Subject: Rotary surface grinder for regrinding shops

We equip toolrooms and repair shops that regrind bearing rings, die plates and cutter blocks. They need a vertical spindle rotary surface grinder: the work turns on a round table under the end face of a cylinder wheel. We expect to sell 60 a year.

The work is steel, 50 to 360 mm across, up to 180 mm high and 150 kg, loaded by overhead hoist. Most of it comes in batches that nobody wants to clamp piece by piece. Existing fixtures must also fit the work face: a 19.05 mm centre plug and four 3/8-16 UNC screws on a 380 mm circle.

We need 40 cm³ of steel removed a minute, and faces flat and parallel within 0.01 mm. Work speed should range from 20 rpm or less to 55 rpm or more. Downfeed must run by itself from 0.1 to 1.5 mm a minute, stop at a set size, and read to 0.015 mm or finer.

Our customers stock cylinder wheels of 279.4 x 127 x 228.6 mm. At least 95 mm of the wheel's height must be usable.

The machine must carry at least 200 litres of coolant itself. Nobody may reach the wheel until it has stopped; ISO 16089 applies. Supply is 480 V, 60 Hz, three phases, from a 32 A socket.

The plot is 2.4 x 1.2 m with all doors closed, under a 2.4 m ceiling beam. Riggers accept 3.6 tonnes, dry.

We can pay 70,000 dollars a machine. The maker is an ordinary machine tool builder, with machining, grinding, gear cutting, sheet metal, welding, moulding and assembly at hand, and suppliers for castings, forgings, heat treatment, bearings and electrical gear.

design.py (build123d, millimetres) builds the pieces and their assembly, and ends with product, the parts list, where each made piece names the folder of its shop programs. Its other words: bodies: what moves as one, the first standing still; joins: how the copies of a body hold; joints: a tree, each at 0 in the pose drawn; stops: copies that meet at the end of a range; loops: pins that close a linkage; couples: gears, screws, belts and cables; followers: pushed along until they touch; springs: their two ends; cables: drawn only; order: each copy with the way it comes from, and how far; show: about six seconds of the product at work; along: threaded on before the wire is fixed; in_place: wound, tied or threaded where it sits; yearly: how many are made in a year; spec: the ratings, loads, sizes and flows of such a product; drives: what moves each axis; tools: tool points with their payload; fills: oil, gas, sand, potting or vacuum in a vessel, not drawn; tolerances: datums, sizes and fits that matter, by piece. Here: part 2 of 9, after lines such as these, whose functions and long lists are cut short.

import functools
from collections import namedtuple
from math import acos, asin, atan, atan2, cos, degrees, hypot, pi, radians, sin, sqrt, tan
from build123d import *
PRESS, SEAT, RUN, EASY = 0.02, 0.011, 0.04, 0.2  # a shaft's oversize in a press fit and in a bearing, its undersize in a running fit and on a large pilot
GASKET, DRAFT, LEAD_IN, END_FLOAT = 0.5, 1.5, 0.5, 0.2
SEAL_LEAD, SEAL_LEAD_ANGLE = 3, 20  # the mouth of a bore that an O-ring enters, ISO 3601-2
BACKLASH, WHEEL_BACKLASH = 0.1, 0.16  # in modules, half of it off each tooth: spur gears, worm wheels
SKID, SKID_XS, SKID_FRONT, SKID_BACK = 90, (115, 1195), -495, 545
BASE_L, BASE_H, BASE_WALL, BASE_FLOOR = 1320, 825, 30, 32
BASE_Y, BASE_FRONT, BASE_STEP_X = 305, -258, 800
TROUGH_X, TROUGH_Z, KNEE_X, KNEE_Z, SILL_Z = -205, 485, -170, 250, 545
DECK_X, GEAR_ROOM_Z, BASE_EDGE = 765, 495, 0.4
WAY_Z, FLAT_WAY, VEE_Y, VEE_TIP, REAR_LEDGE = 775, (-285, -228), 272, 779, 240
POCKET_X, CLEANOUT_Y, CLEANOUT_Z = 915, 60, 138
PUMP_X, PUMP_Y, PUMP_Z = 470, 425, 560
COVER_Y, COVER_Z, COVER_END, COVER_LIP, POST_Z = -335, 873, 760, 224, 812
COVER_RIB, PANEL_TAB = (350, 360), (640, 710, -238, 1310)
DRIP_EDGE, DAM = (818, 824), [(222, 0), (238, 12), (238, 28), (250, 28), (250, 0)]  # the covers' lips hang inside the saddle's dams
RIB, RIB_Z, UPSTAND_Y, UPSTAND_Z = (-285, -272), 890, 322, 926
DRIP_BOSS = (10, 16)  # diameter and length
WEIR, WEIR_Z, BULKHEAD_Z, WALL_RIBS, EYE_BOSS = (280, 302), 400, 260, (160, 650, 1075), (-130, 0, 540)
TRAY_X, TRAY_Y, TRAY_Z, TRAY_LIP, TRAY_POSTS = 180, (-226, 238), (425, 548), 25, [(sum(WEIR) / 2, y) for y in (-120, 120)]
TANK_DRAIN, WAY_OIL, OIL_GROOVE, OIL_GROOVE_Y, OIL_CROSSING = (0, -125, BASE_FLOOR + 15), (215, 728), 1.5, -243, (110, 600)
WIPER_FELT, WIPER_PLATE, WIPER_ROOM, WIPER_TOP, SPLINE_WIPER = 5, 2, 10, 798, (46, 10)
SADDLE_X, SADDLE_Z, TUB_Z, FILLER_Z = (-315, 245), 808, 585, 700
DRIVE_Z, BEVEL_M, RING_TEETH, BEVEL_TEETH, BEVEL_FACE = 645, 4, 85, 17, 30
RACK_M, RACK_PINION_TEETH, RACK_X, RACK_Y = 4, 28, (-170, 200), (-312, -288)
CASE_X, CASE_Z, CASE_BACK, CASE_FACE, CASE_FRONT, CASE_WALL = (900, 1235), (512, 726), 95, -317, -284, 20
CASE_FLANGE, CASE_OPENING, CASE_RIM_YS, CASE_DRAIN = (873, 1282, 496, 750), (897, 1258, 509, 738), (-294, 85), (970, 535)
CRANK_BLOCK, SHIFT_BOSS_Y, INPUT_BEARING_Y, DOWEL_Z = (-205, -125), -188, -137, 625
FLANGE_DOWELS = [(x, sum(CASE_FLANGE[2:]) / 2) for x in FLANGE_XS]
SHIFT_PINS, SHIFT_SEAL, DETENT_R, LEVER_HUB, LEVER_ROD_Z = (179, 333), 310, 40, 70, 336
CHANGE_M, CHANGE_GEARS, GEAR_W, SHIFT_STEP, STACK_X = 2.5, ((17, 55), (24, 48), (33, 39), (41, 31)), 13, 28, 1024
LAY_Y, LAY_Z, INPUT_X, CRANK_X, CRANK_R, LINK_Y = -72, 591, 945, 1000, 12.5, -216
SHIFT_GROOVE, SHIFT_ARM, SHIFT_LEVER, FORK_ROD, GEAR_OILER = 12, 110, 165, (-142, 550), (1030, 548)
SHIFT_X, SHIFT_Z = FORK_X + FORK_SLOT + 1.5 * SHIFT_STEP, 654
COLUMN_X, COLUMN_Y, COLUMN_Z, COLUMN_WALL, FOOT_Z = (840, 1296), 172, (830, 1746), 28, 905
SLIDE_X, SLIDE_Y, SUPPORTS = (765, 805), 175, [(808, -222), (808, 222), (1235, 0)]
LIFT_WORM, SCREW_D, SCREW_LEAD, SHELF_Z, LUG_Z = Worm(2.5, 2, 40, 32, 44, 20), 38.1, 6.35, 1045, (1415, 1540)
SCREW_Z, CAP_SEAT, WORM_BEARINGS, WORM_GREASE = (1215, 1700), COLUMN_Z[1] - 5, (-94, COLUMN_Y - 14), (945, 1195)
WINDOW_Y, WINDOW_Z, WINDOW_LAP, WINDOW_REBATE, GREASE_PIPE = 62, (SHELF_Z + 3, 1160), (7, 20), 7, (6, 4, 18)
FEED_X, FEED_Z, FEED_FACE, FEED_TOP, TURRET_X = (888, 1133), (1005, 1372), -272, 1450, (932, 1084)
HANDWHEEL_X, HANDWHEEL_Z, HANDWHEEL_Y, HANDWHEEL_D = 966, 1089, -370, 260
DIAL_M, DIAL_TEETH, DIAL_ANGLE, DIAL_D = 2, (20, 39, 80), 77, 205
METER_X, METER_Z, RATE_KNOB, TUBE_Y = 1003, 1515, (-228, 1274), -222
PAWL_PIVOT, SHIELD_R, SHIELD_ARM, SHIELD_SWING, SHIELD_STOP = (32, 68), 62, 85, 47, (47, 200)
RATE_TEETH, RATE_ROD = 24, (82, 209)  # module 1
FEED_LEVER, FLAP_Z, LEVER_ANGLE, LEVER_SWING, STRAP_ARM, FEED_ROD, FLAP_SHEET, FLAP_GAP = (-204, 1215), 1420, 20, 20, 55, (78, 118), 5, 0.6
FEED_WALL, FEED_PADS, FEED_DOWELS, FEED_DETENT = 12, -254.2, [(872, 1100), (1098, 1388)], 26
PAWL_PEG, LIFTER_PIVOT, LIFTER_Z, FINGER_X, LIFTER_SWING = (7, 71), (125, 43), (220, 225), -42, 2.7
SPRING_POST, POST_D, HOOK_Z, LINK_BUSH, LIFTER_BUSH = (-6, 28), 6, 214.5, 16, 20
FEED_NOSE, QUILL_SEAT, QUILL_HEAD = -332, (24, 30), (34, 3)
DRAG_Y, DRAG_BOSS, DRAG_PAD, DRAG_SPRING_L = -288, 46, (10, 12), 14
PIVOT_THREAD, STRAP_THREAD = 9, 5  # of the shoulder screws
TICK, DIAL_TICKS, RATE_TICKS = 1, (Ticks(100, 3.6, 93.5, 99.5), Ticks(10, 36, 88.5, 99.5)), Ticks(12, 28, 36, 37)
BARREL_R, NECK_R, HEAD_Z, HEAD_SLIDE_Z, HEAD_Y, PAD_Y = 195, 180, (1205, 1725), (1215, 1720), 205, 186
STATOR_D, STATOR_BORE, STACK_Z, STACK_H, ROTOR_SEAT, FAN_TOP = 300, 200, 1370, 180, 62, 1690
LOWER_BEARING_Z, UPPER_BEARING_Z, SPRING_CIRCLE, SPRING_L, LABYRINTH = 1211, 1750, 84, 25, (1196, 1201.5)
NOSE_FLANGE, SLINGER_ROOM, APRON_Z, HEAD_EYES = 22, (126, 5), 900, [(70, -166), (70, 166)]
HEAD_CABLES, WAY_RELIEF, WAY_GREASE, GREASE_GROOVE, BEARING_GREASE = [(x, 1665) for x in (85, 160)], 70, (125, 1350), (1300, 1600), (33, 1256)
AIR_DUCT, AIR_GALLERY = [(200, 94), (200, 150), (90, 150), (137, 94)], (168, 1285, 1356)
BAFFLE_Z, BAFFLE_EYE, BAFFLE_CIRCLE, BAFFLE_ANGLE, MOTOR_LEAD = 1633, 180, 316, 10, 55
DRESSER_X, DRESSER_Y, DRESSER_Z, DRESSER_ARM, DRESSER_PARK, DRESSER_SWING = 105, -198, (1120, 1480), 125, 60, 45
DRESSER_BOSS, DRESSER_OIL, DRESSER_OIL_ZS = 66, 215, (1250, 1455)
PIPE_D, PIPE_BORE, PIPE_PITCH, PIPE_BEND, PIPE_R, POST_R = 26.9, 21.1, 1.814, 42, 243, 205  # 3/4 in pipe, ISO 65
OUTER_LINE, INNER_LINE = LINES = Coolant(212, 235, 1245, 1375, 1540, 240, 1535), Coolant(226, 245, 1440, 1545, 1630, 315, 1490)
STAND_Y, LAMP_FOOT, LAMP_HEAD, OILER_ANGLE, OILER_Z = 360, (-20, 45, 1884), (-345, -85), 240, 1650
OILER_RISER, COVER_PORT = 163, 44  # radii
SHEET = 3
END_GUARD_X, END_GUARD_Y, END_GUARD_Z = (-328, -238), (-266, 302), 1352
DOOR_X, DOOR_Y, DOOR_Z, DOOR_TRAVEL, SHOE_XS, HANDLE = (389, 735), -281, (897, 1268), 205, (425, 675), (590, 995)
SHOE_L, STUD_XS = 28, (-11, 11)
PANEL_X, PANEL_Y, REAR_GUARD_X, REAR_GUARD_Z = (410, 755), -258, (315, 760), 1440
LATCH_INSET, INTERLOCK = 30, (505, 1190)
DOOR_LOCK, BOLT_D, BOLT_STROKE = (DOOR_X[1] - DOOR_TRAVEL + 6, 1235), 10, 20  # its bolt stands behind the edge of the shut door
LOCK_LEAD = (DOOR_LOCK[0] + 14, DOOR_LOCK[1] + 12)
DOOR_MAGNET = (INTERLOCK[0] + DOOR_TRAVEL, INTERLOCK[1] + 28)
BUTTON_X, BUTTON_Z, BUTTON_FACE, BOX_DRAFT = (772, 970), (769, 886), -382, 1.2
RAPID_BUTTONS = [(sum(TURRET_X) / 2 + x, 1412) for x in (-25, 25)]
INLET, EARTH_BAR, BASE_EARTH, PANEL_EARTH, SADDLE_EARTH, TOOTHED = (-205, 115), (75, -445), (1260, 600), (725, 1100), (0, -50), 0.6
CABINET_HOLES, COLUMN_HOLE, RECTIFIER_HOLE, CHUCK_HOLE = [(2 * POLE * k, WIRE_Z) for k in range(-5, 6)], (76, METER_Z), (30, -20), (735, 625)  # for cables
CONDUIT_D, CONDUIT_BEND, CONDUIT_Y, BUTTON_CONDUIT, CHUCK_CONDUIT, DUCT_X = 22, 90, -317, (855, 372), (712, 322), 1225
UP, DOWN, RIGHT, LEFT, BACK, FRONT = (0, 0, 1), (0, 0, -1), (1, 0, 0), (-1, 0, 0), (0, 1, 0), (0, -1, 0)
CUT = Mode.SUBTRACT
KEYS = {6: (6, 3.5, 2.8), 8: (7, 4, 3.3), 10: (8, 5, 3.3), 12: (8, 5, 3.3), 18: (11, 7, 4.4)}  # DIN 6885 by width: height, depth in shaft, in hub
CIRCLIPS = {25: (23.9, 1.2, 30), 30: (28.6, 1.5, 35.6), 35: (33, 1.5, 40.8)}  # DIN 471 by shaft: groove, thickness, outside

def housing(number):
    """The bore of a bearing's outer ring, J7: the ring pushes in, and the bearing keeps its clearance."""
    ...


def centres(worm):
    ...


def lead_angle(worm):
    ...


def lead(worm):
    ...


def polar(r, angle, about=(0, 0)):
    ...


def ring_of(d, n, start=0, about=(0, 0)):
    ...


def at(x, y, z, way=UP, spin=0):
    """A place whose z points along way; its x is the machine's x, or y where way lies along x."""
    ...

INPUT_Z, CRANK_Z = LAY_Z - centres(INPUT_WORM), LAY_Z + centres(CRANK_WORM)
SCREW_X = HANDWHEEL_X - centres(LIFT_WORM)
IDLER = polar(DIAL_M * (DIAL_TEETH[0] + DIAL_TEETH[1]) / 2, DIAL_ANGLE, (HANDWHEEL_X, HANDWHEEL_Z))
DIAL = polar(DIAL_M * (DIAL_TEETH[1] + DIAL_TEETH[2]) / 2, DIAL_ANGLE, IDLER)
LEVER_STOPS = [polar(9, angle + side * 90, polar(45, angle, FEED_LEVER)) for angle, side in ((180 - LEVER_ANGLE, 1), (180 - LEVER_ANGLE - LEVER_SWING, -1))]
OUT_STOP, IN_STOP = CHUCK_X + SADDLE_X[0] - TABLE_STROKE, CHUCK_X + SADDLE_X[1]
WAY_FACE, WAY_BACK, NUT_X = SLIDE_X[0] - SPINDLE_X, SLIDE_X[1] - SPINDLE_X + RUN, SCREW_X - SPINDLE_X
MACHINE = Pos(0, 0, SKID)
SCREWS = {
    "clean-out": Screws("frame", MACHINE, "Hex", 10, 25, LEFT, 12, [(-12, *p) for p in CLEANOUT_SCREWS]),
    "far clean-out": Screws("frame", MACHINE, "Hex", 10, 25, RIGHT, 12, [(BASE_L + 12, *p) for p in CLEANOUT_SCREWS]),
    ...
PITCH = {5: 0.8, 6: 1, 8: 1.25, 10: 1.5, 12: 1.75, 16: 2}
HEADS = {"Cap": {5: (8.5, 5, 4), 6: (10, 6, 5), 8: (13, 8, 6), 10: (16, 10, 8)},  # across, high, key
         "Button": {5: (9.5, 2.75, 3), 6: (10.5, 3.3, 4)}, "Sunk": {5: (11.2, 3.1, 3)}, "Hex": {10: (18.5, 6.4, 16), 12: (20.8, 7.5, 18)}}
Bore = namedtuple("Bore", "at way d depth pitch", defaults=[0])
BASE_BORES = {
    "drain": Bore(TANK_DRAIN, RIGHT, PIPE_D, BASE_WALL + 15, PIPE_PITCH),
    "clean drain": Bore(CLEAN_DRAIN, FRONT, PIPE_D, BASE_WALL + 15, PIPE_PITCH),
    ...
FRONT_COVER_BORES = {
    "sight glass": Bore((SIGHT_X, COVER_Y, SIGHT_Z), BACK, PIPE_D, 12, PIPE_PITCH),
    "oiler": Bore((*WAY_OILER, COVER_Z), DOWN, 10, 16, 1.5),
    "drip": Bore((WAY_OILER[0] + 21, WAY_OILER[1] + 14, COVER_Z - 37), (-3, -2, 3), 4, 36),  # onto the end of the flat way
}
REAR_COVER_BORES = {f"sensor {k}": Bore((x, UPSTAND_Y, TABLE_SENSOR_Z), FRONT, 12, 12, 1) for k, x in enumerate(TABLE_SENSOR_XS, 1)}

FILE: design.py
CASE_BORES = {
    "sleeve bearing": Bore((CASE_X[0] + CASE_WALL, 0, DRIVE_Z), LEFT, housing("6008"), 15),
    "sleeve seal": Bore((CASE_X[0] + CASE_WALL, 0, DRIVE_Z), LEFT, 50, CASE_WALL),
    "layshaft bearing": Bore((CASE_X[0] + CASE_WALL, LAY_Y, LAY_Z), LEFT, housing("6204"), 15),
    "layshaft end": Bore((CASE_X[0] + CASE_WALL, LAY_Y, LAY_Z), LEFT, 36, 16),
    "input bearings": Bore((INPUT_X, CASE_BACK, INPUT_Z), FRONT, housing("6004"), CASE_BACK - INPUT_BEARING_Y),
    "input end": Bore((INPUT_X, CASE_BACK, INPUT_Z), FRONT, 32, CASE_BACK - CRANK_BLOCK[0]),  # open, so that an anvil reaches the front bearing's inner ring
    "crank plug": Bore((CRANK_X, CASE_FACE, CRANK_Z), BACK, 48, CASE_FRONT - CASE_FACE, 2),  # the crank goes in through it
    "crank bushes": Bore((CRANK_X, CRANK_BLOCK[0], CRANK_Z), BACK, 20, CRANK_BLOCK[1] - CRANK_BLOCK[0]),
    "shift shaft": Bore((SHIFT_X, CASE_FACE - 4, SHIFT_Z), BACK, 16, SHIFT_BOSS_Y - CASE_FACE + 4),
    "fork rod": Bore((CRANK_X + 22, *FORK_ROD), LEFT, 16, 20),
    "oiler": Bore((GEAR_OILER[0], CASE_FACE, GEAR_OILER[1]), BACK, 16, CASE_FRONT - CASE_FACE, 2),
    "drain": Bore((CASE_DRAIN[0], CASE_FACE, CASE_DRAIN[1]), BACK, 16, CASE_FRONT - CASE_FACE, 1.5),
    **{f"dowel {k}": Bore((x, CASE_FACE, z), BACK, 8, -BASE_Y - GASKET - CASE_FACE) for k, (x, z) in enumerate(FLANGE_DOWELS, 3)},
    **{f"dowel {k}": Bore((CASE_X[1] - GASKET, y, DOWEL_Z), LEFT, 8, 10) for k, y in enumerate(CASE_RIM_YS, 1)},
    **{f"detent {k}": Bore((x, CASE_FACE - 4, z), BACK, 4, 3)
       for k in range(1, 5) for x, z in [polar(DETENT_R, 90 + degrees(asin((k - 2.5) * SHIFT_STEP / SHIFT_ARM)), (SHIFT_X, SHIFT_Z))]},
}
COLUMN_BORES = {
    **{f"support {k}": Bore((*p, COLUMN_Z[0]), UP, 42, FOOT_Z - COLUMN_Z[0], 2) for k, p in enumerate(SUPPORTS, 1)},
    "cap seat": Bore((SCREW_X, 0, COLUMN_Z[1] + 1), DOWN, 90, COLUMN_Z[1] + 1 - CAP_SEAT),
    "cap": Bore((SCREW_X, 0, CAP_SEAT), DOWN, 48, 35),
    "thrust seat": Bore((SCREW_X, 0, SHELF_Z + 3), DOWN, housing("51205"), 3),
    "lower bush": Bore((SCREW_X, 0, SHELF_Z - 35), UP, 32, 35),
    "worm bearings": Bore((HANDWHEEL_X, -COLUMN_Y, HANDWHEEL_Z), BACK, housing("6204"), COLUMN_Y - WORM_BEARINGS[0]),
    "motor spigot": Bore((HANDWHEEL_X, COLUMN_Y, HANDWHEEL_Z), FRONT, 130, 4),  # IEC 80 B5
    "coupling": Bore((HANDWHEEL_X, COLUMN_Y, HANDWHEEL_Z), FRONT, 40, COLUMN_Y + WORM_BEARINGS[0]),
    "meter": Bore((METER_X, -COLUMN_Y - 4, METER_Z), BACK, 82, COLUMN_WALL + 4),
    "cabinet leads": Bore((1215, *COLUMN_HOLE), LEFT, 20, 70),
    "button leads": Bore((sum(TURRET_X) / 2, -COLUMN_Y, RAPID_BUTTONS[0][1]), BACK, 20, COLUMN_WALL),
    "grease": Bore((WORM_GREASE[0], COLUMN_Y, WORM_GREASE[1]), FRONT, 8, 10, 1),
    "grease tube": Bore((WORM_GREASE[0], COLUMN_Y, WORM_GREASE[1]), FRONT, GREASE_PIPE[0] + 0.1, COLUMN_WALL),
    **{f"dowel {k}": Bore((x, -COLUMN_Y, z), BACK, 8, 11) for k, (x, z) in enumerate([*FEED_DOWELS, polar(*SHIELD_STOP, (HANDWHEEL_X, HANDWHEEL_Z))], 1)},
}
FEED_BORES = {
    "bearing of the handwheel": Bore((HANDWHEEL_X, FEED_NOSE, HANDWHEEL_Z), BACK, QUILL_SEAT[0], FEED_PADS - FEED_NOSE),
    "drag screw": Bore((HANDWHEEL_X + DRAG_BOSS, DRAG_Y, HANDWHEEL_Z), LEFT, 12, 14, 1.75),
    "drag pad": Bore((HANDWHEEL_X + DRAG_BOSS, DRAG_Y, HANDWHEEL_Z), LEFT, DRAG_PAD[0] + EASY, DRAG_BOSS - 9),
    "bearing of the dial": Bore((DIAL[0], FEED_FACE, DIAL[1]), BACK, 24, FEED_PADS - FEED_FACE),
    "bearing of the rate knob": Bore((FEED_X[1], *RATE_KNOB), LEFT, 16, 62),
    "bearing of the rate rod": Bore((HANDWHEEL_X + RATE_ROD[0], -RATE_ROD[1], FEED_Z[0]), UP, 20, HANDWHEEL_Z + 155 - FEED_Z[0]),
    "bearing of the lever": Bore((FEED_X[0], *FEED_LEVER), RIGHT, 12, HANDWHEEL_X + FINGER_X - 3.3 - FEED_X[0]),
    "stud": Bore((IDLER[0], FEED_PADS, IDLER[1]), FRONT, 12, 12.3),
    "lifter": Bore((HANDWHEEL_X + LIFTER_PIVOT[0], -LIFTER_Z[0] - LIFTER_BUSH - 0.1, HANDWHEEL_Z + LIFTER_PIVOT[1]), FRONT, 6, PIVOT_THREAD + 4, 1),
    "plunger": Bore((FEED_X[0], *polar(FEED_DETENT, 180 - LEVER_ANGLE - LEVER_SWING / 2, FEED_LEVER)), RIGHT, 10, FEED_WALL, 1.5),
    "rate plunger": Bore((FEED_X[1], RATE_KNOB[0], RATE_KNOB[1] + FEED_DETENT), LEFT, 10, FEED_WALL, 1.5),
    **{f"lever stop {k}": Bore((FEED_X[0], *p), RIGHT, 4, FEED_WALL) for k, p in enumerate(LEVER_STOPS, 1)},
    "dial index": Bore((DIAL[0] + DIAL_D / 2 + 4, FEED_FACE, DIAL[1]), BACK, 4, FEED_WALL),
    "rate index": Bore((FEED_X[1], RATE_KNOB[0], RATE_KNOB[1] + 40), LEFT, 4, FEED_WALL),
    **{f"button {k}": Bore((x, FEED_FACE + 4, z), BACK, 22.5, 6) for k, (x, z) in enumerate(RAPID_BUTTONS, 1)},
    **{f"flap {k}": Bore((x, FEED_LEVER[0], FLAP_Z), way, 6, PIVOT_THREAD + 5, 1) for k, (x, way) in enumerate(zip(TURRET_X, (RIGHT, LEFT)), 1)},
    **{f"dowel {k}": Bore((x, -COLUMN_Y, z), FRONT, 8, 14) for k, (x, z) in enumerate(FEED_DOWELS, 1)},
}
HEAD_MOUNTS = [(line.angle, line.post) for line in LINES] + [(OILER_ANGLE, OILER_Z)]
GREASE_PORTS = [((WAY_FACE - 9, -HEAD_Y, WAY_GREASE[1]), BACK, HEAD_Y - WAY_GREASE[0] + 3), ((WAY_FACE - 9, HEAD_Y, WAY_GREASE[1]), FRONT, HEAD_Y - WAY_GREASE[0] + 3),
                ((BEARING_GREASE[0], PAD_Y, BEARING_GREASE[1]), FRONT, PAD_Y - 48)]  # to both ways and the lower bearing
HEAD_BORES = {
    "lower bearing": Bore((0, 0, HEAD_Z[0]), UP, housing("7314"), LOWER_BEARING_Z + 35 - HEAD_Z[0]),
    "locknut": Bore((0, 0, HEAD_Z[0]), UP, 124, 61),
    "neck": Bore((0, 0, HEAD_Z[0]), UP, 72, AIR_GALLERY[1] + 12 - HEAD_Z[0]),
    "drain": Bore((-35, BARREL_R, AIR_GALLERY[1] + 5), FRONT, 8, 45),
    "fan room": Bore((0, 0, HEAD_Z[1]), DOWN, STATOR_D + 2, HEAD_Z[1] - STACK_Z - STACK_H),
    "stator": Bore((0, 0, HEAD_Z[1]), DOWN, STATOR_D, HEAD_Z[1] - STACK_Z),
    "dresser": Bore((DRESSER_X, DRESSER_Y, DRESSER_Z[0]), UP, 32, DRESSER_Z[1] - DRESSER_Z[0]),
    "dresser stop": Bore((*polar(-21.5, DRESSER_PARK, (DRESSER_X, DRESSER_Y)), DRESSER_Z[1]), DOWN, 5, 20),
    **{f"oil hole {k}": Bore((*polar(DRESSER_BOSS / 2, DRESSER_OIL, (DRESSER_X, DRESSER_Y)), z), (*polar(-1, DRESSER_OIL), 0), 8, 19) for k, z in enumerate(DRESSER_OIL_ZS, 1)},
    **{f"eye bolt {k}": Bore((*p, HEAD_Z[1]), DOWN, 12, 28, 1.75) for k, p in enumerate(HEAD_EYES, 1)},
    **{f"baffle seat {k}": Bore((x, y, HEAD_Z[1]), DOWN, 26, HEAD_Z[1] - BAFFLE_Z) for k, (x, y, _) in enumerate(SCREWS["fan baffle"].points, 1)},
    "lift nut": Bore((NUT_X, 0, LUG_Z[0]), UP, 60, 65),
    **{f"mount {k}": Bore((*polar(POST_R, angle), z), (*polar(-1, angle), 0), 16, 28, 2) for k, (angle, z) in enumerate(HEAD_MOUNTS, 1)},
    "oiler": Bore((*polar(POST_R, OILER_ANGLE), OILER_Z), (*polar(-1, OILER_ANGLE), 0), 6, POST_R - OILER_RISER + 3),
    "oiler riser": Bore((*polar(OILER_RISER, OILER_ANGLE), HEAD_Z[1]), DOWN, 6, HEAD_Z[1] - OILER_Z + 4),
    **{f"gland {k}": Bore((x, PAD_Y, z), FRONT, 20, 15, 1.5) for k, (x, z) in enumerate(HEAD_CABLES, 1)},
    **{f"cable {k}": Bore((x, PAD_Y, z), FRONT, 16, 70) for k, (x, z) in enumerate(HEAD_CABLES, 1)},
    **{f"nipple {k}": Bore(spot, way, 8, 10, 1) for k, (spot, way, _) in enumerate(GREASE_PORTS, 1)},
    **{f"grease {k}": Bore(spot, way, 6, depth) for k, (spot, way, depth) in enumerate(GREASE_PORTS, 1)},
    **{f"way {k}": Bore((WAY_FACE - OIL_GROOVE, side * WAY_GREASE[0], WAY_GREASE[1]), LEFT, 4, 9 - OIL_GROOVE) for k, side in enumerate((-1, 1), 1)},
}
RATE_MOUTH, DRESSER_MOUTH = (hole._replace(depth=SEAL_LEAD) for hole in (FEED_BORES["bearing of the rate knob"], HEAD_BORES["dresser"]))
SHIFT_MOUTH = Bore((SHIFT_X, SHIFT_BOSS_Y, SHIFT_Z), FRONT, CASE_BORES["shift shaft"].d, SEAL_LEAD)


# ---------------------------------------------------------------- features
def outline(points):
    """A face through (u, v) or (u, v, corner radius)."""
    with BuildSketch() as sketch:
        with BuildLine():
            Polyline(*[p[:2] for p in points], close=True)
        make_face()
        for u, v, r in (p for p in points if len(p) == 3 and p[2]):
            fillet(sketch.vertices().sort_by_distance((u, v, 0))[0], r)
    return sketch.sketch


def rect(u0, u1, v0, v1, r=0):
    return [(u0, v0, r), (u1, v0, r), (u1, v1, r), (u0, v1, r)]


def prism(axis, start, end, shape, mode=Mode.ADD, draft=0):
    """Extrudes an outline along an axis: it is drawn in y, z for x; in x, z for y; in x, y for z. With draft it narrows toward the end."""
    plane, way = {"x": (Plane.YZ.offset(start), RIGHT), "y": (Plane.XZ.offset(-start), BACK), "z": (Plane.XY.offset(start), UP)}[axis]
    sketch = plane * (outline(shape) if isinstance(shape, list) else shape)
    if draft and sketch.face().normal_at().dot(Vector(way)) * (end - start) < 0:
        sketch = -sketch.face()
    extrude(sketch, end - start, dir=way, taper=draft, mode=mode)


def block(x0, x1, y0, y1, z0, z1, mode=Mode.ADD):
    with Locations(((x0 + x1) / 2, (y0 + y1) / 2, (z0 + z1) / 2)):
        Box(abs(x1 - x0), abs(y1 - y0), abs(z1 - z0), mode=mode)


def boss(axis, start, end, d, *places, mode=Mode.ADD):
    """Cylinders along an axis, at places given as for prism."""
    mid = (start + end) / 2
    with Locations([{"x": at(mid, u, v, RIGHT), "y": at(u, mid, v, BACK), "z": at(u, v, mid)}[axis] for u, v in places or [(0, 0)]]):
        Cylinder(d / 2, abs(end - start), mode=mode)


def bore(axis, start, end, d, *places):
    boss(axis, start, end, d, *places, mode=CUT)


def turned(profile, mode=Mode.ADD):
    """Revolves (r, z) about z."""
    revolve(Plane.XZ * outline(profile), Axis.Z, mode=mode)


def bores(table):
    for hole in table.values():
        with Locations(Plane(hole.at, z_dir=hole.way).location):
            Cylinder(hole.d / 2, hole.depth, align=(Align.CENTER, Align.CENTER, Align.MIN), mode=CUT)


def led_bore(d, z0, z1, ends=(1, 1)):
    """A bore about z, with a lead-in at the ends that are open."""
    r, (low, high) = d / 2, (LEAD_IN * end for end in ends)
    turned(list(dict.fromkeys([(0, z0), (r + low, z0), (r, z0 + low), (r, z1 - high), (r + high, z1), (0, z1)])), CUT)


def seal_lead_in(mouth):
    """The cone that closes an O-ring into its bore."""
    with Locations(Plane(mouth.at, z_dir=mouth.way).location):
        Cone(mouth.d / 2 + mouth.depth * tan(radians(SEAL_LEAD_ANGLE)), mouth.d / 2, mouth.depth, align=(Align.CENTER, Align.CENTER, Align.MIN), mode=CUT)


def stepped(start, *steps, hole=0, edge=LEAD_IN, ends=(1, 1)):
    """A shaft along z from start; each step is (diameter, the z where it ends). Its free ends are chamfered."""
    points, z = [], start
    for d, end in steps:
        points, z = points + [(d / 2, z), (d / 2, end)], end
    (r0, _), (r1, _), (low, high) = points[0], points[-1], (edge * end for end in ends)
    turned(list(dict.fromkeys([(0, start), (r0 - low, start), (r0, start + low), *points[1:-1], (r1, z - high), (r1 - high, z), (0, z)])))
    if hole:
        led_bore(hole, start, z)


def square_edges(part, where):
    """A part's sharp outside edges whose middles meet a condition."""
    sides = {}
    for face in part.faces():
        for edge in face.edges().filter_by(lambda edge: where(edge @ 0.5)):
            sides.setdefault(edge, []).append(face.normal_at(edge @ 0.5))
    return [edge for edge, normals in sides.items() if normals[0].get_angle(normals[-1]) > 60 and not part.is_inside(edge @ 0.5 + (normals[0] - normals[-1]) * 0.2)]


def circlip_groove(d, z):
    root, thickness, _ = CIRCLIPS[d]
    turned(rect(root / 2, d, z, z + thickness + 0.1), CUT)


def rounded_room(y0, y1, side_view, r=10):
    """A casting's hollow between two walls, with a fillet all round each."""
    with BuildPart() as room:
        prism("y", y0, y1, side_view)
        fillet(room.faces().filter_by(Plane.XZ).edges(), r)
    return room.part


def round_gasket(outside, inside, screws, frame):
    """A fibre ring under z = 0 of the frame."""
    with BuildPart() as gasket:
        turned(rect(inside / 2, outside / 2, -GASKET, 0))
        drill(screws, frame=frame)
    return gasket.part


def engrave(ticks, z, depth):
    with BuildSketch(Plane.XY.offset(z)) as marks:
        with PolarLocations((ticks.inner + ticks.outer) / 2, ticks.count, 0, ticks.count * ticks.step):
            SlotCenterToCenter(ticks.outer - ticks.inner, TICK)
    extrude(marks.sketch, depth, mode=CUT)


def hexagon(flats, z0, z1, mode=Mode.ADD):
    prism("z", z0, z1, ring_of(flats / cos(pi / 6), 6), mode)


def folded(line, t=SHEET, r=SHEET):
    """The section of a sheet of thickness t that lies to the left of a line; a third number is that bend's inner radius."""
    spots = [Vector(*p[:2]) for p in line]
    ways = [(b - a).normalized() for a, b in zip(spots, spots[1:])]
    near, far = [], []
    for p, spot, a, b in zip(line, spots, [ways[0], *ways], [*ways, ways[-1]]):
        inner, turn = p[2] if len(p) == 3 else r, a.cross(b).Z
        radii = (0, 0) if abs(turn) < 1e-9 else (inner + t, inner) if turn > 0 else (inner, inner + t)
        other = spot + Vector(-a.Y - b.Y, a.X + b.X) * (t / (1 + a.dot(b)))
        near.append((spot.X, spot.Y, radii[0]))
        far.append((other.X, other.Y, radii[1]))
    return near + far[::-1]


def pan(width, height, depth, t=SHEET):
    """A folded box on z = 0, open toward +z, with relieved corners."""
    x, y, relief = width / 2, height / 2, 2 * t + 0.5
    prism("y", relief - y, y - relief, folded([(-x, depth), (-x, 0), (x, 0), (x, depth)], t, t))
    prism("x", relief - x, x - relief, folded([(-y, depth), (-y, 0), (y, 0), (y, depth)], t, t))
    for side in (-1, 1):
        block(side * x, side * (x - t), -y, y, relief, depth)
        block(t + 1 - x, x - t - 1, side * y, side * (y - t), relief, depth)


def pipe(points, d, inside=0, bend=45):
    with BuildLine() as path:
        FilletPolyline(*points, radius=bend) if len(points) > 2 else Line(*points)
    with BuildSketch(Plane(points[0], z_dir=Vector(points[1]) - Vector(points[0]))) as section:
        Circle(d / 2)
        if inside:
            Circle(inside / 2, mode=CUT)
    sweep(section.sketch, path.wire())


def keyseat(d, width, middle, length, depth=None):
    """A shaft's keyseat, toward +x."""
    with BuildSketch(Plane.YZ.offset(d / 2 - (depth or KEYS[width][1]))) as slot:
        with Locations((0, middle)):
            SlotOverall(length, width, rotation=90)
    extrude(slot.sketch, KEYS[width][0], mode=CUT)


def keyed_bore(d, width, z0, z1):
    led_bore(d, z0, z1)
    block(0, d / 2 + KEYS[width][2], -width / 2, width / 2, z0, z1, CUT)


def key_at(d, width, middle, depth=None):
    return Pos(d / 2 - (depth or KEYS[width][1]), 0, middle)


def screw_places(name, frame=None):
    """Where a set's screws stand, in its own frame or in another."""
    group = SCREWS[name]
    shift = frame.inverse() * group.frame if frame else Location()
    return [shift * at(*point, group.way) for point in group.points]


def drill(*names, frame=None, sunk=0):
    """Clearance holes for sets of screws; sunk counterbores them by that much."""
    for name in names:
        group = SCREWS[name]
        with Locations(screw_places(name, frame)):
            Cylinder({8: 9, 12: 13.5}.get(group.d, 1.1 * group.d) / 2, group.grip, align=(Align.CENTER, Align.CENTER, Align.MAX), mode=CUT)
            if group.kind == "Sunk":
                across, high, _ = HEADS["Sunk"][group.d]
                Cone(group.d / 2, across / 2, high, align=(Align.CENTER, Align.CENTER, Align.MAX), mode=CUT)
            if sunk:
                Cylinder(int(HEADS[group.kind][group.d][0] + 2) / 2, sunk, align=(Align.CENTER, Align.CENTER, Align.MIN), mode=CUT)


def tapped_depth(group):
    """A tapped hole is three pitches deeper than its screw's tip."""
    return group.length - group.grip + 3 * PITCH[group.d]


def tap(*names, frame=None):
    """Tapped holes for sets of screws."""
    for name in names:
        group = SCREWS[name]
        with Locations([place * Pos(0, 0, -group.grip) for place in screw_places(name, frame)]):
            Cylinder(group.d / 2, tapped_depth(group), align=(Align.CENTER, Align.CENTER, Align.MAX), mode=CUT)


def flank(module, teeth, backlash, reach=1, foot=1.25):
    """A 20 degree involute from foot to tip, as (radius, degrees from the middle of the tooth)."""
    pitch = module * teeth / 2
    base = pitch * cos(radians(20))
    low, high = max(base, pitch - foot * module), pitch + reach * module
    roll = lambda r: tan(acos(base / r)) - acos(base / r)
    half = pi / 2 / teeth - backlash / 4 / pitch + roll(pitch)
    return [(r, degrees(half - roll(r))) for r in (low, low + 0.4 * (high - low), high)]


def gear_face(module, teeth, gap_at=None):
    """A gear's outline with rounded roots and a tooth toward +x, or a gap at the given angle."""
    side, root = flank(module, teeth, BACKLASH * module, foot=0.88), module * (teeth / 2 - 1.25)
    edges, step, neck = [], 360 / teeth, root + 0.37 * module
    land = step / 2 - degrees(0.12 * module / root)
    for k in range(teeth):
        mid = k * step + (0 if gap_at is None else gap_at + step / 2)
        edges += [Edge.make_three_point_arc(*[polar(side[2][0], mid + way * side[2][1]) for way in (-1, 0, 1)]),
                  Edge.make_line(polar(root, mid + land), polar(root, mid + step - land))]
        for way in (-1, 1):
            curve = [polar(r, mid + way * a) for r, a in side]
            foot = polar(neck, mid + way * side[0][1]) if side[0][0] > neck + 0.1 * module else curve[0]
            edges += [Edge.make_three_point_arc(*curve), Edge.make_tangent_arc(polar(root, mid + way * land), polar(1, mid + way * (land - 90)), foot)]
            if foot != curve[0]:
                edges.append(Edge.make_line(foot, curve[0]))
    return Face(Wire(edges))


def twisted(face, length, lead):
    """A right-handed helical solid whose section on z = 0 is the face."""
    angle = 360 * length / lead
    return Solid.extrude_linear_with_rotation(Pos(0, 0, -length / 2) * Rot(0, 0, -angle / 2) * face, (0, 0, -length / 2), (0, 0, length), angle)


def worm_gap(worm, height=0):
    """The width of a worm's groove, so far above its root."""
    return (worm.module * (pi / 2 + 0.06) + (2 * height - 2.5 * worm.module) * tan(radians(20))) / cos(lead_angle(worm))


def worm_thread(worm):
    """A worm about z, with a crest toward +x on z = 0."""
    pitch, step, edges = lead(worm) / worm.starts, 360 / worm.starts, []
    heights = [worm.module * 2.25 * k / 6 for k in range(7)]
    side = [(worm.d / 2 - 1.25 * worm.module + h, (pitch - worm_gap(worm, h)) / 2 / pitch * step) for h in heights]
    for mid in (k * step for k in range(worm.starts)):
        up, down = ([Vector(polar(r, mid + way * a)) for r, a in side] for way in (-1, 1))
        edges += [Edge.make_spline(up), Edge.make_three_point_arc(up[-1], polar(side[-1][0], mid), down[-1]), Edge.make_spline(down),
                  Edge.make_three_point_arc(down[0], polar(side[0][0], mid + step / 2), polar(side[0][0], mid + step - side[0][1]))]
    return twisted(Face(Wire(edges)), worm.length, pitch * worm.starts)


def wheel_rim(worm):
    """The outer radius of a worm's wheel, and the radius of its throat."""
    return worm.module * (worm.teeth / 2 + 1.5), worm.d / 2 - worm.module


def wheel_flank(worm, r, z, root, way):
    """In degrees, how far to one side the worm's thread sweeps through its wheel at a radius, on a plane z from the middle."""
    pitch, angles = lead(worm) / worm.starts, []
    for turn in (acos(root / r) * k / 60 for k in range(-60, 61)):
        below = centres(worm) - r * cos(turn)
        thickness = pitch - worm_gap(worm, hypot(below, z) - worm.d / 2 + 1.25 * worm.module) + WHEEL_BACKLASH * worm.module / 2
        rolled = r * sin(turn) - lead(worm) * atan2(z, below) / (2 * pi) - way * thickness / 2
        angles.append(degrees(turn) - 360 * rolled / (pitch * worm.teeth))
    return max(angles) if way > 0 else min(angles)


def worm_teeth(worm, gap_at):
    """The throated rim of a worm's wheel, about z = 0: its teeth wrap the worm, and touch it along lines."""
    half, (rim, throat), sections = worm.width / 2, wheel_rim(worm), []
    for z in ((half + 0.3) * k / 3 for k in range(-3, 4)):
        root = centres(worm) - sqrt((worm.d / 2 + 1.25 * worm.module) ** 2 - z ** 2)
        radii = [root + (rim + 0.3 - root) * (k / 8) ** 1.5 for k in range(9)]
        left, right = ([Vector(*polar(r, wheel_flank(worm, r, z, root, way)), z) for r in radii] for way in (-1, 1))
        sections.append(Wire([Edge.make_spline(left, parameters=list(range(9))), Edge.make_line(left[-1], right[-1]),
                              Edge.make_spline(right[::-1], parameters=list(range(9))), Edge.make_line(right[0], left[0])]))
    with BuildPart() as wheel:
        boss("z", -half, half, 2 * rim)
        Torus(centres(worm), throat, rotation=(0, 0, gap_at), mode=CUT)
        with PolarLocations(0, worm.teeth, gap_at):
            add(Solid.make_loft(sections), mode=CUT)
    return wheel.part


def bevel_point(teeth, mate, inward, height):
    """(r, z) from a bevel gear's apex: so far inward from the heel, and so many modules above the pitch cone."""
    cone, length = atan(teeth / mate), BEVEL_M * hypot(teeth, mate) / 2
    along, up = length - inward, height * BEVEL_M * (1 - inward / length)
    return along * sin(cone) + up * cos(cone), along * cos(cone) - up * sin(cone)


def bevel_gaps(teeth, mate, gap_at):
    """Cuts the straight teeth of a bevel gear whose apex is the origin."""
    cone, length = atan(teeth / mate), BEVEL_M * hypot(teeth, mate) / 2
    virtual, sections = teeth / cos(cone), []
    pitch = BEVEL_M * virtual / 2
    side = [(r, 180 / virtual - a) for r, a in flank(BEVEL_M, virtual, 0.12 * BEVEL_M, 1.15)]
    for along in (length + 2, length - BEVEL_FACE - 2):
        plane = Plane((along * sin(cone), 0, along * cos(cone)), x_dir=(cos(cone), 0, -sin(cone)), z_dir=(sin(cone), 0, cos(cone)))
        spot = lambda r, a: plane.from_local_coords(Vector(polar(r, a, (-pitch, 0))) * (along / length))
        left, right = ([spot(r, way * a) for r, a in side] for way in (-1, 1))
        feet = [spot(pitch - 1.25 * BEVEL_M, way * side[0][1]) for way in (-1, 1)]
        floor = [left[0], *(feet if (feet[0] - left[0]).length > 0.01 else []), right[0]]
        sections.append(Wire([Edge.make_three_point_arc(*left), Edge.make_line(left[2], right[2]), Edge.make_three_point_arc(*right),
                              *(Edge.make_line(a, b) for a, b in zip(floor, floor[1:]))]))
    with PolarLocations(0, teeth, gap_at):
        add(Solid.make_loft(sections, ruled=True), mode=CUT)

# ---------------------------------------------------------------- base and guards
def make_skid():
    with BuildPart() as skid:
        prism("y", SKID_FRONT, SKID_BACK, rect(-SKID / 2, SKID / 2, 0, SKID, 3))
    return skid.part


def base_rooms():
    """Trough and tank, and the dry room of the gearbox."""
    wall, front, inner, end, deck, roof = BASE_WALL, BASE_FRONT + BASE_WALL, BASE_Y - BASE_WALL, BASE_L - BASE_WALL, BASE_H - 45, GEAR_ROOM_Z - 25
    with BuildPart() as room:
        add(rounded_room(front, inner, [(wall, BASE_FLOOR, 14), (WEIR[0], BASE_FLOOR, 14), (WEIR[0], WEIR_Z, 8), (WEIR[1], WEIR_Z, 8), (WEIR[1], BASE_FLOOR, 14),
                                        (DECK_X, BASE_FLOOR, 14), (DECK_X, BASE_H + 20, 14), (TROUGH_X + 20, BASE_H + 20, 14), (TROUGH_X + 20, TROUGH_Z + wall, 14),
                                        (KNEE_X + 15, TROUGH_Z + wall, 14), (wall, KNEE_Z + 10, 30)]))
        add(rounded_room(-inner, inner, rect(BASE_STEP_X, end, BASE_FLOOR, roof, 14)))
        add(rounded_room(-inner, inner, rect(BASE_STEP_X, end, GEAR_ROOM_Z, deck, 14)))
        prism("x", DECK_X - 20, BASE_STEP_X + 20, rect(front + 30, inner - 30, BASE_FLOOR, BULKHEAD_Z, 30))  # the coolant passes under the bulkhead
        boss("x", DECK_X - 20, BASE_STEP_X + 20, 50, (0, roof - 30))  # and the air behind it leaves here
        prism("z", 0, BASE_H, [(BASE_STEP_X - 1, -BASE_Y), (BASE_STEP_X - 1, front), (BASE_STEP_X + 18, front, 12), (BASE_STEP_X + 64, -BASE_Y)], CUT)
        # Ribs on the long walls and under the column's deck, the cable duct, and bosses
        for x in WALL_RIBS:
            for y in (front if x < DECK_X else -inner, inner):
                prism("z", 0, TROUGH_Z, rect(x - 11, x + 11, y - 55, y + 55, 8), CUT)
        for y in (-120, 120):
            prism("x", BASE_STEP_X, end, rect(y - 12, y + 12, deck - 36, BASE_H, 8), CUT)
        prism("y", -BASE_Y, BASE_Y, rect(DUCT_X - 24, DUCT_X + 24, BUTTON_CONDUIT[1] - 24, GEAR_ROOM_Z - 1, 22), CUT)
        for side in (-1, 1):
            prism("y", side * (BASE_Y - 75), side * BASE_Y, [(POCKET_X - 72, 0), (POCKET_X + 72, 0), (POCKET_X + 72, 172, 65), (POCKET_X - 72, 172, 65)], CUT)
        bore("z", BASE_H - 70, BASE_H, 64, *SUPPORTS)
        bore("z", KNEE_Z, EYE_BOSS[2], 60, EYE_BOSS[:2])
        bore("z", 0, TRAY_Z[0], 36, *TRAY_POSTS)
    return room.part


def vee_way():
    """The base's inverted vee, across the machine."""
    return [(VEE_Y - 24, VEE_TIP - 24), (VEE_Y - 4, VEE_TIP - 4), (VEE_Y + 4, VEE_TIP - 4), (VEE_Y + 24, VEE_TIP - 24)]


def cleanout_opening():
    return rect(CLEANOUT_Y - 120, CLEANOUT_Y + 120, CLEANOUT_Z - 58, CLEANOUT_Z + 58, 25)


def base_casting():
    inner, reach = BASE_Y - BASE_WALL, 120
    with BuildPart() as knee:
        prism("y", BASE_FRONT + 0.5, BASE_Y - 0.5, [(KNEE_X, TROUGH_Z), (reach, TROUGH_Z), (reach, KNEE_Z + reach * (TROUGH_Z - KNEE_Z) / KNEE_X)])
        fillet(knee.faces().filter_by(Plane.XZ).edges().sort_by(SortBy.LENGTH)[-2:], 34)
    with BuildPart() as base:
        prism("z", 0, BASE_H, [(0, BASE_FRONT, 35), (BASE_STEP_X, BASE_FRONT, 20), (BASE_STEP_X + 28, -BASE_Y, 45), (BASE_L, -BASE_Y, 35), (BASE_L, BASE_Y, 35), (0, BASE_Y, 35)])
        fillet(base.edges().group_by(Axis.Z)[-1], 18)
        add(knee.part)
        prism("y", BASE_FRONT, BASE_Y, [(DECK_X, TROUGH_Z), (DECK_X, POST_Z), (TROUGH_X, POST_Z), (TROUGH_X, TROUGH_Z, 10)])
        prism("y", -BASE_Y - 8, -BASE_Y, rect(BUTTON_X[1] + 10, CASE_FLANGE[1], CASE_FLANGE[3] + 10, CASE_FLANGE[3] + 20, 4))  # drip ledge over the gearbox
        prism("z", 0, PUMP_Z, rect(PUMP_X - 145, PUMP_X + 145, inner - 30, PUMP_Y + 120, 35))  # pump well
        block(TROUGH_X, DECK_X, -BASE_Y, BASE_Y, WAY_Z - 20, BASE_H, CUT)
        add(base_rooms(), mode=CUT)
        # Flat way in front, vee way behind; the posts at their ends stop the saddle and carry the covers
        prism("x", TROUGH_X, BASE_STEP_X, [(FLAT_WAY[0], POST_Z), (FLAT_WAY[0], 746), (BASE_FRONT, 742), (FLAT_WAY[1], 742), (FLAT_WAY[1], POST_Z)])
        prism("x", TROUGH_X, DECK_X, [(REAR_LEDGE, POST_Z), (REAR_LEDGE, 725), (inner, 660), (BASE_Y, 660), (BASE_Y, POST_Z)])
        block(OUT_STOP, IN_STOP, -BASE_Y, 0, WAY_Z, BASE_H, CUT)
        prism("x", OUT_STOP, IN_STOP, [(0, VEE_TIP - 24), *vee_way(), (BASE_Y, VEE_TIP - 24), (BASE_Y, BASE_H), (0, BASE_H)], CUT)
        prism("x", TROUGH_X, OUT_STOP + 4, [(FLAT_WAY[1], BASE_H), (FLAT_WAY[1], SILL_Z, 130), (REAR_LEDGE, SILL_Z, 130), (REAR_LEDGE, BASE_H)], CUT)
        chamfer(square_edges(base.part, lambda p: p.X < TROUGH_X + 1), BASE_EDGE)
        prism("y", BASE_FRONT + 2, -205, [(TROUGH_X, WAY_Z), (-278, WAY_Z, 10), (-297, 750, 10), (-245, 660, 10), (TROUGH_X, 660)])  # lifting horn
        # Foundation pockets and crowbar notches
        for side in (-1, 1):
            prism("y", side * (BASE_Y - 55), side * BASE_Y, [(POCKET_X - 50, 40, 6), (POCKET_X + 50, 40, 6), (POCKET_X + 50, 150, 46), (POCKET_X - 50, 150, 46)], CUT)
            bore("z", 0, 41, 22, (POCKET_X, side * (BASE_Y - 28)))
            block(993, 1066, side * (BASE_Y - 22), side * BASE_Y, 0, 28, CUT)
        # Openings for cleaning, pump and gearbox
        for x in (0, BASE_L - BASE_WALL):  # the second, under the gearbox
            prism("x", x - 1, x + BASE_WALL + 1, cleanout_opening(), CUT)
        prism("z", BASE_FLOOR, PUMP_Z - 25, rect(PUMP_X - 122, PUMP_X + 122, BASE_Y, PUMP_Y + 97, 15), CUT)
        prism("y", inner - 1, BASE_Y + 1, rect(PUMP_X - 100, PUMP_X + 100, 150, 450, 25), CUT)
        prism("y", -BASE_Y, 1 - inner, rect(*CASE_OPENING, 4), CUT)
        prism("x", BASE_L - 5, BASE_L + 10, rect(-268, -185, 535, 785, 10))  # pad of the rectifier cabinet
        # The edges that a hand meets are broken: on the horn; on the pump well; round the sole, its pockets and notches; on ledge and pad
        for where in (lambda p: p.X < TROUGH_X - 1, lambda p: p.Y > BASE_Y + 1 and p.Z > PUMP_Z - 1,
                      lambda p: p.Z < 1 or abs(p.Y) > BASE_Y - 1 and p.X > BASE_STEP_X and p.Z < KNEE_Z, lambda p: p.Y < -BASE_Y - 1 or p.X > BASE_L + 1):
            chamfer(square_edges(base.part, where), BASE_EDGE)
    return base.part


BASE_SCREWS = ("clean-out", "far clean-out", "pump", "front cover", "rear cover", "worm housing", "motor plate", "gear case", "wiper housing", "table motor",
               "button box", "switch box", "traverse switch", "conduit clips", "stays", "rectifier cabinet", "tray foot", "tray head", "base clips", "base earth")


def make_base():
    with BuildPart() as base:
        add(base_casting())
        bores(BASE_BORES)
        tap(*BASE_SCREWS, frame=MACHINE)
    return base.part


def cleanout_plate(x0, x1):
    prism("x", x0, x1, rect(CLEANOUT_Y - 160, CLEANOUT_Y + 160, CLEANOUT_Z - 98, CLEANOUT_Z + 98, 25))
    drill("clean-out")


def make_cleanout_cover():
    with BuildPart() as cover:
        cleanout_plate(-12, -2)
    return cover.part


def make_cleanout_gasket():
    with BuildPart() as gasket:
        cleanout_plate(-2, 0)
        prism("x", -2, 0, cleanout_opening(), CUT)
    return gasket.part


def make_return_tray():
    (low, high), (front, back), knee = TRAY_Z, TRAY_Y, WEIR[1] + 15
    slope = Vector(DECK_X - knee, 0, high - low)
    with BuildPart() as tray:  # leads the slurry to the settling side of the weir; clean coolant flows back under it to the pump
        prism("y", front + 12, back - 12, folded([(TRAY_X, low), (knee, low), (DECK_X, high), (DECK_X, high + 44)]))
        with BuildSketch(Plane((knee, 0, low), x_dir=BACK, z_dir=slope).offset(12)):
            add(outline(folded([(front, TRAY_LIP), (front, 0), (back, 0), (back, TRAY_LIP)])))
        extrude(amount=slope.length - 32, dir=slope)
        drill("tray foot", "tray head")
    return tray.part


def door_track():
    """The rib on the front cover: the door's shoes hook under its front edge."""
    (front, back), hook, edge = RIB, COVER_Z + 7, 1.5
    return [(front + 3, COVER_Z), (front + 3, hook), (front + edge, hook), (front, hook + edge), (front, RIB_Z - edge), (front + edge, RIB_Z),
            (back - edge, RIB_Z), (back, RIB_Z - edge), (back, COVER_Z)]


def front_cover_casting():
    lip, skirt, drip = -COVER_LIP, 760, FRONT_COVER_BORES["drip"]
    with BuildPart() as cover:
        prism("x", TROUGH_X, COVER_END, [(COVER_Y, skirt), (COVER_Y, COVER_Z, 14), (RIB[1], COVER_Z), (lip, 852, 20), (lip, POST_Z), (FLAT_WAY[0], POST_Z), (FLAT_WAY[0], skirt)])
        prism("x", OUT_STOP, COVER_END - 50, [(COVER_Y + 12, skirt), (COVER_Y + 12, 858, 6), (-273, 858, 6), (lip - 10, 843, 10),
                                              (lip - 10, DRIP_EDGE[1]), (lip, DRIP_EDGE[0]), (lip, skirt)], CUT)
        prism("x", TROUGH_X + 12, COVER_END, door_track())
        block(*PANEL_X, PANEL_Y - 8, PANEL_Y, 860, 895)
        with Locations(Plane(drip.at, z_dir=drip.way).location):  # the oil drips from a nose whose face is square to its drilling
            Cylinder(DRIP_BOSS[0] / 2, DRIP_BOSS[1], align=(Align.CENTER, Align.CENTER, Align.MIN))
    return cover.part


def make_front_way_cover():
    with BuildPart() as cover:
        add(front_cover_casting())
        bores(FRONT_COVER_BORES)
        drill("front cover", sunk=6)
        tap("front panel", "door stops")
    return cover.part


def rear_cover_casting():
    inner = UPSTAND_Y - 12
    with BuildPart() as cover:
        prism("x", TROUGH_X, COVER_END, [(UPSTAND_Y, 745), (UPSTAND_Y, UPSTAND_Z, 3), (inner, UPSTAND_Z, 3), (inner, 895, 6), (COVER_LIP, 858, 28), (COVER_LIP, DRIP_EDGE[0]),
                                         (COVER_LIP + 10, DRIP_EDGE[1]), (COVER_LIP + 10, 851, 18), (inner, 882, 6), (inner, 745)])
        prism("x", TROUGH_X, TROUGH_X + 12, [(inner, POST_Z), (inner, UPSTAND_Z), (COVER_LIP - 1, UPSTAND_Z, 20), (COVER_LIP - 11, POST_Z)])
        prism("x", COVER_END - 12, COVER_END, [(inner + 1, POST_Z), (inner + 1, 890), (COVER_LIP + 5, 855, 23), (COVER_LIP + 5, POST_Z)])
        prism("x", *COVER_RIB, [(inner + 1, 888), (inner + 1, 903), (COVER_LIP + 3, 867, 20), (COVER_LIP + 3, 836), (COVER_LIP + 14, 855)])
        for x, _, _ in SCREWS["rear cover"].points:
            block(x - 14, x + 14, BASE_Y, inner, 784, POST_Z)
    return cover.part


def make_rear_way_cover():
    with BuildPart() as cover:
        add(rear_cover_casting())
        bores(REAR_COVER_BORES)
        drill("rear cover")
        tap("rear guard", "standpipes", "lubricator")
    return cover.part


def make_front_panel():
    top, knee, (left, right, *tip) = DOOR_Z[1] + 8, DOOR_Z[1] - 2, PANEL_TAB
    with BuildPart() as panel:  # its top hooks over the door, but for a tab that leans toward the head
        prism("x", *PANEL_X, folded([(PANEL_Y + SHEET, 870), (PANEL_Y + SHEET, top), (DOOR_Y - SHEET - 0.5, top), (DOOR_Y - SHEET - 0.5, top - 20)]))
        block(left - SHEET, right + SHEET, DOOR_Y - 10, PANEL_Y + SHEET, top - 20, top, CUT)
        prism("x", left, right, folded([(PANEL_Y + SHEET, top - 25), (PANEL_Y + SHEET, knee), tip]))
        drill("front panel", "door lock")
        bore("y", PANEL_Y, PANEL_Y + SHEET, BOLT_D + 2, DOOR_LOCK)
        bore("y", PANEL_Y, PANEL_Y + SHEET, 8, LOCK_LEAD)
        bore("y", PANEL_Y, PANEL_Y + SHEET, 5, PANEL_EARTH, *[(INTERLOCK[0] + x, INTERLOCK[1]) for x in STUD_XS])
    return panel.part


def make_door():
    with BuildPart() as door:
        prism("z", *DOOR_Z, folded([(DOOR_X[0], DOOR_Y + 20), (DOOR_X[0], DOOR_Y), (DOOR_X[1], DOOR_Y)]))
        drill("door shoes", "door handle")
        bore("y", DOOR_Y, DOOR_Y + SHEET, 5, *[(DOOR_MAGNET[0] + x, DOOR_MAGNET[1]) for x in STUD_XS])
    return door.part


def shoe_slot():
    """The sides of the slot in a door shoe, and the top of its hook."""
    return RIB[0] - 0.1, RIB[1] + 0.1, COVER_Z + 6.8


def make_door_shoe():
    (front, back, hook), face, rear, low, top = shoe_slot(), RIB[0] - 7, RIB[1] + 5, COVER_Z + 2, 940
    with BuildPart() as shoe:
        prism("x", -SHOE_L / 2, SHOE_L / 2, [(face, low), (face, top), (DOOR_Y, top), (DOOR_Y, DOOR_Z[0] - 2), (rear, DOOR_Z[0] - 2), (rear, RIB_Z - 8),
                                             (back, RIB_Z - 8), (back, RIB_Z), (front, RIB_Z), (front, hook), (RIB[0] + 2.5, hook), (RIB[0] + 2.5, low)])
        tap("door shoes", frame=MACHINE * Pos(SHOE_XS[0], 0, 0))
    return shoe.part


def make_rear_guard():
    y = UPSTAND_Y + SHEET
    with BuildPart() as guard:
        prism("x", *REAR_GUARD_X, folded([(y, 898), (y, REAR_GUARD_Z, 30), (y - 60, REAR_GUARD_Z)]))
        prism("z", REAR_GUARD_Z - 10, REAR_GUARD_Z, [(REAR_GUARD_X[0], y - 36), (REAR_GUARD_X[0], y - 60), (REAR_GUARD_X[0] + 40, y - 60)], CUT)
        block(REAR_GUARD_X[1] - 20, REAR_GUARD_X[1], y - SHEET, y, UPSTAND_Z + 1, REAR_GUARD_Z - 37, CUT)
        prism("z", UPSTAND_Z + 4, REAR_GUARD_Z - 40, folded([(REAR_GUARD_X[1], HEAD_Y + 10), (REAR_GUARD_X[1], y), (REAR_GUARD_X[1] - 30, y)]))
        drill("rear guard")
    return guard.part


def end_guard_body(inset):
    (x0, x1), (y0, y1) = END_GUARD_X, END_GUARD_Y
    with BuildPart() as body:
        prism("x", x0 + inset, x1, [(y0 + inset, SADDLE_Z), (y1 - inset, SADDLE_Z), (y1 - inset, END_GUARD_Z - inset, 55 - inset), (y0 + inset, END_GUARD_Z - inset, 55 - inset)])
        fillet(body.faces().sort_by(Axis.X)[0].edges().sort_by(Axis.Z)[1:], 26 - inset)
    return body.part


def end_guard_casting():
    (x0, x1), (y0, y1), wall, lip = END_GUARD_X, END_GUARD_Y, 7, COVER_LIP - 13
    with BuildPart() as guard:
        add(end_guard_body(0))
        add(end_guard_body(wall), mode=CUT)
        block(x0 + 2, x1, -40, lip, SADDLE_Z, SADDLE_Z + 12)
        for z in range(990, 1300, 70):  # baffles that turn the spray down
            prism("y", y0 + 30, y1 - 30, [(x0 + 3, z), (x0 + 48, z - 36), (x0 + 48, z - 28), (x0 + 3, z + 10)])
        prism("x", x0, x1, [(y0, SADDLE_Z), (-lip, SADDLE_Z), (-lip, 858), (y0, 880)], CUT)
        prism("x", x0, x1, [(y1, SADDLE_Z), (lip, SADDLE_Z), (lip, 862), (y1, 905)], CUT)
    return guard.part


def make_end_guard():
    with BuildPart() as guard:
        add(end_guard_casting())
        drill("end guard")
        tap("guard wing")
    return guard.part


def make_guard_wing():
    with BuildPart() as wing:
        prism("y", END_GUARD_Y[1], END_GUARD_Y[1] + SHEET, rect(END_GUARD_X[1] - 45, 200, 905, END_GUARD_Z - 8, 20))
        drill("guard wing")
    return wing.part


# ---------------------------------------------------------------- table
def vee_groove():
    """The saddle's vee; the channel at its tip carries the oil along the way."""
    return [(VEE_Y - 20, VEE_TIP - 20), (VEE_Y - 4, VEE_TIP - 4), (VEE_Y - 4, VEE_TIP), (VEE_Y + 4, VEE_TIP), (VEE_Y + 4, VEE_TIP - 4), (VEE_Y + 20, VEE_TIP - 20)]


def oil_grooves():
    """In the flat way: one groove that stays over the oil hole, and five across it."""
    (x0, x1), half = SADDLE_X, 2.6
    return [rect(x0 + 25, x1 - 25, OIL_GROOVE_Y - half, OIL_GROOVE_Y + half, 2.5),
            *[rect(x - half, x + half, FLAT_WAY[0] + 6, OIL_GROOVE_Y + 1, 2.5) for x in range(x0 + 40, x1, 120)]]


def wiper_rooms():
    return [rect(RACK_Y[0] - 10, FLAT_WAY[1] + 4, WAY_Z - 10, WIPER_TOP + 2, 6), rect(REAR_LEDGE, BASE_Y + 5, VEE_TIP - 30, WIPER_TOP + 2, 6)]
